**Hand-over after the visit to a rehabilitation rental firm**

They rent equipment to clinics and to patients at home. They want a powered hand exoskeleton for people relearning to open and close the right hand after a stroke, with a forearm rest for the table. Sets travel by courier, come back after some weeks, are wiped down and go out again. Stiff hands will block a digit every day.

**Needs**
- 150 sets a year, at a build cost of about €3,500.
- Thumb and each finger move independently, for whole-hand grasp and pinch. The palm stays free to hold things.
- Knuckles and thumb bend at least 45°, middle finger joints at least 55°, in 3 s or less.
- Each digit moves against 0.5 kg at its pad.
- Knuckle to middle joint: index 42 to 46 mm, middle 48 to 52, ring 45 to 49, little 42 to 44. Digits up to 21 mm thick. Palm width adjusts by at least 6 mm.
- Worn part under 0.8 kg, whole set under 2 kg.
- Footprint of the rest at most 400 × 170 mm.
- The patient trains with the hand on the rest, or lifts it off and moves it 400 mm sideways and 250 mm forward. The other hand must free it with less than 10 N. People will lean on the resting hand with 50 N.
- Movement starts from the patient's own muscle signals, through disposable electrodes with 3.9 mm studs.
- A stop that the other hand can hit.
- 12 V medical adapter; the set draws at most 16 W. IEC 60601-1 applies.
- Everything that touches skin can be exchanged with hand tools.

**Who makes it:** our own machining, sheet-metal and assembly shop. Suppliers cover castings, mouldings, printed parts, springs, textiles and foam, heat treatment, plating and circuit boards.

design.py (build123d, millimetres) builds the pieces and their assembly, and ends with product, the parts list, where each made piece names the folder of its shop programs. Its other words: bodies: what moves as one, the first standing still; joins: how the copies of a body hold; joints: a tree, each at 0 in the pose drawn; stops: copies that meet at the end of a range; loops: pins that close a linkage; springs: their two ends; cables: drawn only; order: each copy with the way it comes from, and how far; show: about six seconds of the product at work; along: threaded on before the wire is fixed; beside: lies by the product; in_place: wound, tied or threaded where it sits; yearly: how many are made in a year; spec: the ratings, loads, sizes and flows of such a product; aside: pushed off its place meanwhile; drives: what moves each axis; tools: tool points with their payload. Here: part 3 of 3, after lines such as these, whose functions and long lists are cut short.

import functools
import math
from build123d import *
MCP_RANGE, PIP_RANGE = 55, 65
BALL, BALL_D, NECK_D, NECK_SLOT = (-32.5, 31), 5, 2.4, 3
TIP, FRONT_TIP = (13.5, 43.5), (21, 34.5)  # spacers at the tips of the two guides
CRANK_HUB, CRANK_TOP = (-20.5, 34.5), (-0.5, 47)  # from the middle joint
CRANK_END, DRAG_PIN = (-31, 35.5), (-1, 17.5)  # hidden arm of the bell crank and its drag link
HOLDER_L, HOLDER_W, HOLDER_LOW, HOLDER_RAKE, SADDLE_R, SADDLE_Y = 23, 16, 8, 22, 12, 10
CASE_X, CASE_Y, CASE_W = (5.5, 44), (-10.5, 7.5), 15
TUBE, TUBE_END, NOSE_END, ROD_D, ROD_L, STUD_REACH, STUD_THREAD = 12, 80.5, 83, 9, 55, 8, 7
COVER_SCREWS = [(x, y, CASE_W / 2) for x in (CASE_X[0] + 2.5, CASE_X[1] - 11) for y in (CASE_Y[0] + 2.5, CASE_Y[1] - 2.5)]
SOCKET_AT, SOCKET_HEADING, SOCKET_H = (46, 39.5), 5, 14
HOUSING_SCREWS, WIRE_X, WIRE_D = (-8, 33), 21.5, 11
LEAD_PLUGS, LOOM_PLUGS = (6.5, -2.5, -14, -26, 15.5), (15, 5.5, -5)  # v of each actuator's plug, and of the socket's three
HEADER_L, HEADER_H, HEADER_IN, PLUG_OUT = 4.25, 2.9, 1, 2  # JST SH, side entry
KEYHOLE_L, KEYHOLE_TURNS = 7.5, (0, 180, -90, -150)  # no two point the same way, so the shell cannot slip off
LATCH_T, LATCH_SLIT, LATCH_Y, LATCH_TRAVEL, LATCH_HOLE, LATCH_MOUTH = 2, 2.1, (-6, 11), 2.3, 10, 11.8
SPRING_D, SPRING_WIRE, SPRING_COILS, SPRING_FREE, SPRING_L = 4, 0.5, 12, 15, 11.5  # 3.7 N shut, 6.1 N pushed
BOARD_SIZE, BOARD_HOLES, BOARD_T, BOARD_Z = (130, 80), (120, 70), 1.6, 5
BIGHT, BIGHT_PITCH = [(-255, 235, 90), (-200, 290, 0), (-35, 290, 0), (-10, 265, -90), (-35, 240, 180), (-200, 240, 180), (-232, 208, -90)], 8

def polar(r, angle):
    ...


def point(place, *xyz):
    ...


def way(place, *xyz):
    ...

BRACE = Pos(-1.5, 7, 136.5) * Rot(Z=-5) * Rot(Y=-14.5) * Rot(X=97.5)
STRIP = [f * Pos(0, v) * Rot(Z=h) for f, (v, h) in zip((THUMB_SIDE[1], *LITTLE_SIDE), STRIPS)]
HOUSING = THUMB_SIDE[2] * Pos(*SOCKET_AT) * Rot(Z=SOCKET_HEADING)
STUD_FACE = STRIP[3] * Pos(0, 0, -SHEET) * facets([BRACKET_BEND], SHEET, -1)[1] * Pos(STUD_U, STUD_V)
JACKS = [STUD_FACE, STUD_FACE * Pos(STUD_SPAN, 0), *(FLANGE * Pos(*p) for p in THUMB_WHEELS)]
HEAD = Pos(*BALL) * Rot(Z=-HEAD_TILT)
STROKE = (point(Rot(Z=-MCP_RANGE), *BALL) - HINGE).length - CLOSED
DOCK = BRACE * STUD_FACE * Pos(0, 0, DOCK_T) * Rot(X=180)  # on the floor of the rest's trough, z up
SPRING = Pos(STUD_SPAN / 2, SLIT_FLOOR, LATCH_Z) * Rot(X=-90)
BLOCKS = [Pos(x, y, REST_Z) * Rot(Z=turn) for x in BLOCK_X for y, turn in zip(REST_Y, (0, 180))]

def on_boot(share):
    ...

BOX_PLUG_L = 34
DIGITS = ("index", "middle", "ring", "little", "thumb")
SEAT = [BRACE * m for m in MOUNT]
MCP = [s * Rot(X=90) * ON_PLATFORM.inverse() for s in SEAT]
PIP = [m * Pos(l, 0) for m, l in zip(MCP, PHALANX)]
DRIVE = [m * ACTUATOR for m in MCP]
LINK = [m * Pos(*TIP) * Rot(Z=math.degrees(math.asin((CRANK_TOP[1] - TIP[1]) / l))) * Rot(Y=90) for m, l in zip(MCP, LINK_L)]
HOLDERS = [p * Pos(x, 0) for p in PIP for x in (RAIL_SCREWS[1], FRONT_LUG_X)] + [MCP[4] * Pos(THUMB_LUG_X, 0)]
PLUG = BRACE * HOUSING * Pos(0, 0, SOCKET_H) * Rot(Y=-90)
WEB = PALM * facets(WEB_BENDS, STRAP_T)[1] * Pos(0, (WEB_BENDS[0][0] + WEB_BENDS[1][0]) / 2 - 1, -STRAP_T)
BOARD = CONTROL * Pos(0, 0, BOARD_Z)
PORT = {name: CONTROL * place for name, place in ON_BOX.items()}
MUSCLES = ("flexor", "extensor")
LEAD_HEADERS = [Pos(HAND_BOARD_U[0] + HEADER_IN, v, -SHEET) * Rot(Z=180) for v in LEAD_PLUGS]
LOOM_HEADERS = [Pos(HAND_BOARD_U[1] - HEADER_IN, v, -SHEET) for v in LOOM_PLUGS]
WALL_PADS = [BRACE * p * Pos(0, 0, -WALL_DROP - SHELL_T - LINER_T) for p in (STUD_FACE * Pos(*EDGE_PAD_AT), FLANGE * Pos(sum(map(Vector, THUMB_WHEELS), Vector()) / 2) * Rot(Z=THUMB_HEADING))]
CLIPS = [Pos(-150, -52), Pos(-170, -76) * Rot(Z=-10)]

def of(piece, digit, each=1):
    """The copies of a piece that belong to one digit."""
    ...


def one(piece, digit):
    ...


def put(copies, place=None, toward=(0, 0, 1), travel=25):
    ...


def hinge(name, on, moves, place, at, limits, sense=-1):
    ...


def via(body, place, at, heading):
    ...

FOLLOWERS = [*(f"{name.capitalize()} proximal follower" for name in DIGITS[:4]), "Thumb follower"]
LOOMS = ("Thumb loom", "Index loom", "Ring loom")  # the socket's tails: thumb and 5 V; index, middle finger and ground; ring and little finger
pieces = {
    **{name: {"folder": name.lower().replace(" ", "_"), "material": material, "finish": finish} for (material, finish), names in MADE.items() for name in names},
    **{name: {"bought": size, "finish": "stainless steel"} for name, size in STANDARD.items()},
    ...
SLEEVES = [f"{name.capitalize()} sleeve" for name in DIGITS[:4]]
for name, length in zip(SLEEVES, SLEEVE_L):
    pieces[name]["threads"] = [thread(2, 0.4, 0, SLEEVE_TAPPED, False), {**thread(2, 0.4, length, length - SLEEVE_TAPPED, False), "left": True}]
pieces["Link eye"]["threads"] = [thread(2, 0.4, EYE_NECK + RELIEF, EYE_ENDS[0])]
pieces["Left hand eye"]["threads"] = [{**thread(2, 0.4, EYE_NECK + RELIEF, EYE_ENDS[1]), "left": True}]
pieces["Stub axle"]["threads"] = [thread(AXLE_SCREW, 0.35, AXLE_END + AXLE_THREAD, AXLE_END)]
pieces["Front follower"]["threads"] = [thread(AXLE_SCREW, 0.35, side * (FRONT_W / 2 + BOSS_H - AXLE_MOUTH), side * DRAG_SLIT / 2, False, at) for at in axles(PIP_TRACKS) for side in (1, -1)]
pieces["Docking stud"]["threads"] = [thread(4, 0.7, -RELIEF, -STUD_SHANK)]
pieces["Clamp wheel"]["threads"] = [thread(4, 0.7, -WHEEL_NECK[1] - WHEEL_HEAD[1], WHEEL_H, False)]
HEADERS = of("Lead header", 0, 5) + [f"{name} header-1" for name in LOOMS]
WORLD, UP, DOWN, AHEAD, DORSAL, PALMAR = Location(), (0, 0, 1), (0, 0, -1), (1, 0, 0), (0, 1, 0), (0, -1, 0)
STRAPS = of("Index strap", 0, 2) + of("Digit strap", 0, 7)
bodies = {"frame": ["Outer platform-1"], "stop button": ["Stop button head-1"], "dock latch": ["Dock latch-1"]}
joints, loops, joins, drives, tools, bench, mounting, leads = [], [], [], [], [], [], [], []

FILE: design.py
for i, name in enumerate(DIGITS):
    m, finger = MCP[i], i < 4
    carrier, bearings = FOLLOWERS[i] + "-1", of("Knuckle bearing", i, 6)
    cuffs = [[one("Strap holder", n), one("Finger pad", n), STRAPS[n]] for n in range(2 * i, 2 * i + 1 + finger)]
    actuator = [one(f"Actuator {part}", i) for part in ("case", "tube", "nose", "rod")]
    heads = [*of("Actuator cover screw", i, len(COVER_SCREWS)), one("Actuator tube screw", i)]
    bodies[f"{name} actuator"] = actuator[:3] + heads
    bodies[f"{name} rod"] = [actuator[3], one("Ball stud", i)]
    bodies[f"{name} proximal"] = [carrier, one("Ball cap", i), one("Cap screw", i), *bearings, *cuffs[0]]
    joints += [hinge(f"{name} swing", "frame", f"{name} actuator", DRIVE[i], (0, 0), [0, 6.8], 1),
               {"name": f"{name} drive", "type": "slide", "on": f"{name} actuator", "moves": f"{name} rod", "at": point(DRIVE[i], NOSE_END, 0), "axis": way(DRIVE[i], *AHEAD), "range": [0, STROKE]},
               hinge(f"{name} MCP", "frame", f"{name} proximal", m, (0, 0), [0, MCP_RANGE])]
    loops += [{"between": [f"{name} rod", f"{name} proximal"], "type": "ball", "at": point(m, *BALL), "axis": way(m, *UP)}]
    drives += [{"joint": f"{name} drive", "by": [actuator[0], actuator[3]], "rated": 17 if finger else 13.2, "peak": 22 if finger else 13.2, "speed": 19, "brake": False}]
    tools += [{"on": cuffs[-1][0], "at": point(HOLDERS[2 * i + finger], 0, SADDLE_Y), "payload_kg": 0.5}]
    joins += [[pad, holder, "glue"] for holder, pad, _ in cuffs] + [[strap, holder, "tie"] for holder, _, strap in cuffs]  # each strap is wound through its holder's tunnel and closed on itself
    steps = [put(one("Proximal guide", i)), put(carrier, m, AHEAD, 60), put(bearings[:3], m, DOWN), put(bearings[3:], m)]
    tip_screws = [put(s, m, side) for s, side in zip(of("Guide screw", i, 2), (DOWN, UP))]
    last_holder = [put(cuffs[-1][0], m, PALMAR), put(one("Holder screw", i), m, DOWN)]
    if finger:
        p, front, drag, sleeve = PIP[i], one("Front follower", i), one("Drag link", i), SLEEVES[i] + "-1"
        shims, plates, pins, hubs = (of(piece, i, 2) for piece in ("Drag shim", "Crank plate", "Crank pin", "Crank trunnion"))
        eyes, stubs, rollers, screws = [one("Link eye", i), one("Left hand eye", i)], of("Stub axle", i, 6), of("Front bearing", i, 6), of("Cheek screw", i, 4)
        bodies[f"{name} proximal"] += [one("Upper cheek", i), one("Lower cheek", i), one("Tip spacer", i), *of("Rail washer", i, 2), *of("Rail screw", i, 2), *hubs, *screws]
        bodies[f"{name} link"] = [sleeve, *eyes, one("Link nut", i)]
        bodies[f"{name} crank"] = plates + pins + shims
        bodies[f"{name} drag link"] = [drag]
        bodies[f"{name} front"] = [front, one("Drag pin", i), one("Holder screw", i), *stubs, *rollers, *cuffs[1]]
        joints += [hinge(f"{name} PIP", f"{name} proximal", f"{name} front", p, (0, 0), [-0.1, PIP_RANGE + 0.3]),
                   hinge(f"{name} link", "frame", f"{name} link", m, TIP, [-6, 49.5]),
                   hinge(f"{name} crank", f"{name} proximal", f"{name} crank", p, CRANK_HUB, [0, 127.5], 1),
                   hinge(f"{name} drag", f"{name} crank", f"{name} drag link", p, CRANK_END, [0, 126])]
        loops += [{"between": [f"{name} link", f"{name} crank"], "at": point(p, *CRANK_TOP), "axis": way(p, *UP)},
                  {"between": [f"{name} drag link", f"{name} front"], "at": point(p, *DRAG_PIN), "axis": way(p, *UP)}]
        joins += [[one("Drag pin", i), front, "press"]] + [[a, b, "press"] for a in pins for b in plates]
        bench += [{"group": f"{name} coupling link", "steps": [put(eyes[0]), put(one("Link nut", i), LINK[i]), put(sleeve, LINK[i]), put(eyes[1], LINK[i])]},
                  {"group": f"{name} second stage", "steps": [
                      put(front), *last_holder, put(rollers[:3], m, DOWN), put(stubs[:3], m, DOWN), put(rollers[3:], m), put(stubs[3:], m), put(drag, m, (-1, -1, 0)), put(one("Drag pin", i), m),
                      put(pins[1], m), put(shims[0], m, DOWN), put(shims[1], m), put(plates[1], m), put(pins[0], m, DOWN), put(f"@{name} coupling link", m, DOWN), put(plates[0], m, DOWN),
                      put([hubs[0], one("Link trunnion", i)], m, DOWN), put([hubs[1], one("Link spacer", i)], m)]}]
        steps += [put(f"@{name} second stage", m, (1, 1, 0), 50), *tip_screws, put(cuffs[0][0], m, PALMAR), put(one("Lower cheek", i), m), put(one("Tip spacer", i), m, DOWN), put(screws[2:], m),
                  put(one("Upper cheek", i), m, DOWN), put(of("Rail washer", i, 2), m, DOWN), put(screws[:2] + of("Rail screw", i, 2), m, DOWN)]
    else:
        bodies["thumb proximal"] += [one("Holder screw", i)]
        steps += [put("Thumb spacer-1", m, DORSAL), *tip_screws, *last_holder]
    steps += [put([c[1] for c in cuffs], m, PALMAR), {"put": [c[2] for c in cuffs], "in_place": "threaded"}]
    bench += [{"group": f"{name} unit", "steps": steps},
              {"group": f"{name} drive unit", "steps": [put(actuator + heads), put(one("Ball stud", i), DRIVE[i], AHEAD), put(one("Actuator base", i), SEAT[i], (-1, 0, 0)), put(one("Hinge pin", i), m),
                                                       *(put(s, m, side) for s, side in zip(of("Hinge screw", i, 2), (DOWN, UP)))]}]
    mounting += [put(f"@{name} unit", SEAT[i], AHEAD, 130), put(of("Foot screw", i, 2), SEAT[i]), put(one("Lead plug", i), BRACE * LEAD_HEADERS[i], AHEAD, 6), put(f"@{name} drive unit", SEAT[i], travel=45), put(one("Base screw", i), SEAT[i]),
                 put(one("Ball cap", i), m * HEAD, DORSAL), put(one("Cap screw", i), m * HEAD, DORSAL)]

# Rails: 12 V 2.5 A from a medical adapter at the supply socket (J1), fused at 2 A, with a suppressor that blows the fuse on a reversed or higher supply; the motor rail is
# that 12 V after the stop button's break contact (J2); 5 V 0.1 A from the board's regulator for the controller and potentiometers; 3.3 V for the radio link to the
# therapist's computer; an isolated 5 V 20 mA, from a 12 V converter and a regulator of its own, for the EMG amplifiers (J4, J5), whose readings cross a reinforced barrier as numbers.
# Each motor (0.25 A and 22 N at stall) has its own DRV8870 bridge and shunt, which hold every finger to 0.2 A (17.6 N) and the thumb to 0.15 A (13.2 N); in the fingers a starting boost that dies away in a second lifts this to 22 N.
# A blocked digit is found by its potentiometer: driven, it moves less than 0.5 mm in 0.25 s (1.4 mm at the rated 17 N), and the controller runs it back for 0.2 s and stops it. A broken wiper core reads
# as standing still, and stops it too. The shunts' mean current only tells an open motor lead.
# Motors and potentiometers: J3, hand socket, the hand cable of 17 cores and a screen, plug, socket, tails of four, seven and six cores to the hand board, and a five-core lead with its own plug to each actuator.
HOUSED = BRACE * HOUSING
for i, name in enumerate(DIGITS):
    start = via("frame", BRACE * LEAD_HEADERS[i], (PLUG_OUT, 0, HEADER_H / 2), AHEAD)
    if i < 4:
        run = [via(f"{name} actuator", DRIVE[i], (9, CASE_Y[0], (4, 0, -3, -4)[i]), DORSAL)]
    else:
        run = [via("frame", BRACE, (10.5, 25, -4), (-0.3, 1, -0.5)), via("frame", BRACE, (6, 30, -18), (-0.3, 0.1, -1)), via("frame", SEAT[4], (-70, -28, -7), (-1, 0.5, 0.1)),
               via("frame", SEAT[4], (-78, -21, -1), (-0.3, 1, 0.9)), via(f"{name} actuator", DRIVE[i], (11, CASE_Y[0], 1), (0, 1, -1))]
    leads += [{"d": 1.4, "finish": "black rubber", "through": [start, *run]}]
for n, place in enumerate(LOOM_HEADERS):
    side, over_tongue = 2.2 * (1 - n), [via("frame", BRACE, (42.5, 3, -1.2), (-0.1, -1, 0))] if LOOM_PLUGS[n] < 0 else []
    leads += [{"d": 1.6, "finish": "black rubber", "through": [
        via("frame", HOUSED, (14, side, SOCKET_H - 1), AHEAD), via("frame", HOUSED, (WIRE_X + 1, side, 3), DOWN), via("frame", HOUSED, (WIRE_X - 8, side - 1, -5.5), (-1, -0.2, 0)),
        via("frame", BRACE, (43 + 1.5 * n, 27 - 1.5 * n, -7), (-0.5, -1, 0.4)), *over_tongue, via("frame", BRACE * place, (PLUG_OUT, 0, HEADER_H / 2), (-1, 0, 0))]}]

PLUGS = {"J1": (30, 34), "J2": (48, 34), "J3": (2, 33), "J4": (-33, 34), "J5": (-47, 34)}  # on the board, from its middle


def at_plug(plug, side=0.0):
    return via("frame", BOARD, (PLUGS[plug][0] + side, PLUGS[plug][1], BOARD_T), DOWN)


def on_table(d, *spots):
    return [via("frame", WORLD, (x, y, d / 2), (*polar(1, heading), 0)) for x, y, heading in spots]


def bight(lane):
    shifts = [polar(lane * BIGHT_PITCH, heading + 90) for _, _, heading in BIGHT]
    return [(x + u, y + v, heading) for (x, y, heading), (u, v) in zip(BIGHT, shifts)]


cables = [
    *leads,
    {"d": 4, "finish": "black rubber", "through": [via("frame", PLUG * on_boot(1), (0, 0), UP), via("frame", WORLD, (-110, 1, 123), (-1, 0, -0.45)), via("frame", WORLD, (-166, 0, 92), (-1, -0.1, -0.85)),
                                                   via("frame", WORLD, (-215, -10, 35), (-1, 0, -1.3)), *on_table(4, (-252, 50, 100), *bight(0)), via("frame", PORT["hand"], (0, 0, BOX_PLUG_L), DOWN)]},
    *({"d": 2, "finish": "grey rubber", "through": [via("frame", clip, (0, 0, 3), (-1, 0, 0)), *on_table(2, (-268 - 8 * n, 40, 90), *bight(n + 1)), via("frame", PORT[muscle], (0, 0, BOX_PLUG_L), DOWN)]}
      for n, (clip, muscle) in enumerate(zip(CLIPS, MUSCLES))),
    *({"d": d, "finish": "grey rubber", "through": [via("frame", PORT[name], (0, 0, -14), DOWN), at_plug(plug)]} for name, plug, d in (("hand", "J3", 4), ("flexor", "J4", 2), ("extensor", "J5", 2))),
    *({"d": 1.6, "finish": colour, "through": [via("frame", PORT["supply"], (0, y, -18.5), DOWN), at_plug("J1", x)]} for colour, y, x in (("red rubber", 0, -2), ("black rubber", 4, 2))),
    *({"d": 1.6, "finish": "red rubber", "through": [via("frame", PORT["stop"], (-4.4, y, -34), (1, 0, -0.5)), via("frame", BOARD, (PLUGS["J2"][0] + x, 22, 18), (0, 1, 0.2)), at_plug("J2", x)]}
      for y, x in ((6.7, -1.25), (-6.7, 1.25))),
]

product = {
    "name": "Hand rehabilitation exoskeleton, right hand, on its forearm rest",
    "yearly": 150,
    "pieces": pieces,
    "bodies": bodies,
    "joins": [*joins, ["Liner-1", "Inner shell-1", "glue"], *([p, "Liner-1", "glue"] for p in of("Wall pad", 0, 2)), ["Cushion tape-1", "Forearm rest-1", "glue"], ["Cushion tape-1", "Cushion-1", "glue"],  # one half stays on each, and they part when the cushion is peeled off
              *([plug, socket, "press"] for plug, socket in (("Plug shell-1", "Socket-1"), ("Hand plug-1", "Hand socket-1"), *zip(of("Electrode plug", 0, 2), of("Electrode socket", 0, 2)))),  # each slides in and latches, and its sleeve frees it
              *([h, "Hand board-1", "solder"] for h in HEADERS), *([h.replace("header", "plug"), h, "press"] for h in HEADERS),
              ["Palm strap-1", "Outer platform-1", "tie"], ["Palm strap-1", "Strap anchor-1", "tie"],  # loops round the bars, closed by the buckle and by hook tape
              ["Web pad-1", "Palm strap-1", "sew"], ["Buckle-1", "Palm strap-1", "sew"],  # sewn to the outer layer; its cam clamps the inner one
              *([b, "Forearm rest-1", "glue"] for b in of("Glue block", 0, 4)), *([f, "Base plate-1", "glue"] for f in of("Foot", 0, 4)),
              *([f, "Control tray-1", "glue"] for f in of("Foot", 1, 4)), *([p, "Dock plate-1", "press"] for p in of("Latch pin", 0, 2)),
              ["Stud nut-1", "Side bracket-1", "press"], ["Stud nut-2", "Strap anchor-1", "press"], *([n, "Outer platform-1", "press"] for n in of("Jack nut", 0, 2))],  # self-clinching
    "joints": [*joints, {"name": "stop", "type": "slide", "on": "frame", "moves": "stop button", "at": point(PORT["stop"], 0, 0, 27), "axis": way(PORT["stop"], *DOWN), "range": [0, 4]},
               {"name": "latch", "type": "slide", "on": "frame", "moves": "dock latch", "at": point(DOCK * SPRING, 0, 0, SPRING_L), "axis": way(DOCK * SPRING, *DOWN), "range": [0, LATCH_TRAVEL]}],
    "stops": [{"joint": "latch", "at": 0, "between": ["Dock latch-1", "Latch pin-1"]}, {"joint": "latch", "at": LATCH_TRAVEL, "between": ["Dock latch-1", "Dock plate-1"]}],
    "springs": [{"copy": "Latch spring-1", "from": ["frame", point(DOCK * SPRING, 0, 0, 0)], "to": ["dock latch", point(DOCK * SPRING, 0, 0, SPRING_L)]}],
    "loops": loops,
    "drives": drives,
    "tools": tools,
    "cables": cables,
    "beside": [*of("Electrode clip", 0, 2), "Control tray-1"],
    "order": [
        *bench,

        {"group": "lined shell", "steps": [
            put("Inner shell-1"), *({"put": [one("Clamp wheel", n)], "path": [way(BRACE * j, *polar(KEYHOLE_L, turn)), way(BRACE * j, 0, 0, 20)]} for n, (j, turn) in enumerate(zip(JACKS, KEYHOLE_TURNS))),
            put("Liner-1", BRACE, DOWN, 90), *(put(one("Wall pad", n), place, DOWN, 10) for n, place in enumerate(WALL_PADS))]},
        {"group": "wired housing", "steps": [put("Socket housing-1"), put("Socket-1", PLUG), put("Socket screw-1", HOUSED, DOWN)]},
        {"group": "hand board", "steps": [put("Hand board-1"), put(HEADERS, BRACE)]},
        {"group": "anchor", "steps": [put("Strap anchor-1"), put("Stud nut-2", BRACE * STUD_FACE, DOWN)]},
        {"group": "brace", "steps": [
            put("Outer platform-1"), put(of("Jack nut", 0, 2), SEAT[4], DOWN), put("Side bracket-1", BRACE * STRIP[3], DOWN), put("Stud nut-1", BRACE * STUD_FACE, DOWN), put(of("Bracket screw", 0, 2), BRACE * STRIP[3], DOWN),
            put("@hand board", BRACE, DOWN), put(of("Hand board screw", 0, 2), BRACE, DOWN),
            put("Lead bush-1", HOUSED), put("@wired housing", HOUSED), put("Housing screw-1", HOUSED, DOWN), put("Tab screw-1", HOUSED), put([f"{name} plug-1" for name in LOOMS], BRACE, AHEAD, 6), *mounting,
            put("@lined shell", BRACE, (-0.3, 0, -1), 120), put("@anchor", BRACE * STUD_FACE, (0, -1, 0)), put(of("Docking stud", 0, 2), BRACE * STUD_FACE), put(of("Jack screw", 0, 2), SEAT[4]),
            {"put": ["Palm strap-1"], "in_place": "threaded"}, {"put": ["Buckle-1"], "along": "Palm strap-1"}, put("Web pad-1", WEB, AHEAD)]},
        {"group": "dock", "steps": [put("Dock plate-1"), put("Latch spring-1", DOCK * SPRING), put("Dock latch-1", DOCK * SPRING), put(of("Latch pin", 0, 2), DOCK)]},
        {"group": "taped cushion", "steps": [put("Cushion-1"), put("Cushion tape-1", DOCK, DOWN)]},
        {"group": "control box", "steps": [
            put("Control cover-1"), put(["Stop button body-1", "Stop button head-1"], PORT["stop"]), put("Stop button nut-1", PORT["stop"], DOWN), put("Stop button contacts-1", PORT["stop"], DOWN),
            put("Supply socket-1", PORT["supply"]), put("Supply nut-1", PORT["supply"], DOWN), put("Hand socket-1", PORT["hand"]), put("Hand socket nut-1", PORT["hand"], DOWN),
            put(of("Electrode socket", 0, 2), PORT["hand"]), put(of("Electrode socket nut", 0, 2), PORT["hand"], DOWN),
            put("Controller board-1", WORLD, DOWN), put("Control tray-1", WORLD, DOWN), put(of("Board screw", 0, 4), WORLD, DOWN), put(of("Foot", 1, 4), WORLD, DOWN)]},
        put("Forearm rest-1"), *(put(one("Glue block", n), b, (0, 1, -1), 30) for n, b in enumerate(BLOCKS)),
        put("@dock", DOCK), put(of("Dock washer", 0, 8), DOCK, DOWN), put(of("Dock screw", 0, 2), DOCK, DOWN), put([*of("Dock block", 0, 2), "Dock bar-1"], DOCK), put(of("Block screw", 0, 6), DOCK, DOWN),
        put("Base plate-1", WORLD, DOWN, 40), put(of("Floor screw", 0, 4), WORLD, DOWN), put(of("Foot", 0, 4), WORLD, DOWN), put("@taped cushion", DOCK, travel=40),
        {**put("@brace", DOCK, travel=60), "aside": {"Dock latch-1": way(DOCK, 0, -LATCH_TRAVEL, 0)}}, put("@control box", WORLD),
        put(["Plug shell-1", "Plug collet-1", "Plug boot-1"], PLUG, travel=40), put(["Hand plug-1", *of("Electrode plug", 0, 2)], PORT["hand"]), put(of("Electrode clip", 0, 2), WORLD),
    ],
    "show": [{"move": {f"{name} drive": share * STROKE for name, share in zip(DIGITS, shares)}, "seconds": 2}
             for shares in ((1, 1, 1, 1, 1), (0, 0, 0, 0, 0), (1, 0.5, 0.5, 0.5, 1), (0, 0, 0, 0, 0))],
    "spec": {"grams": 1720, "volts": 12, "watts": 16},  # 880 g of brace, and 840 g of rest, dock and controller; cables and adapter come on top
}
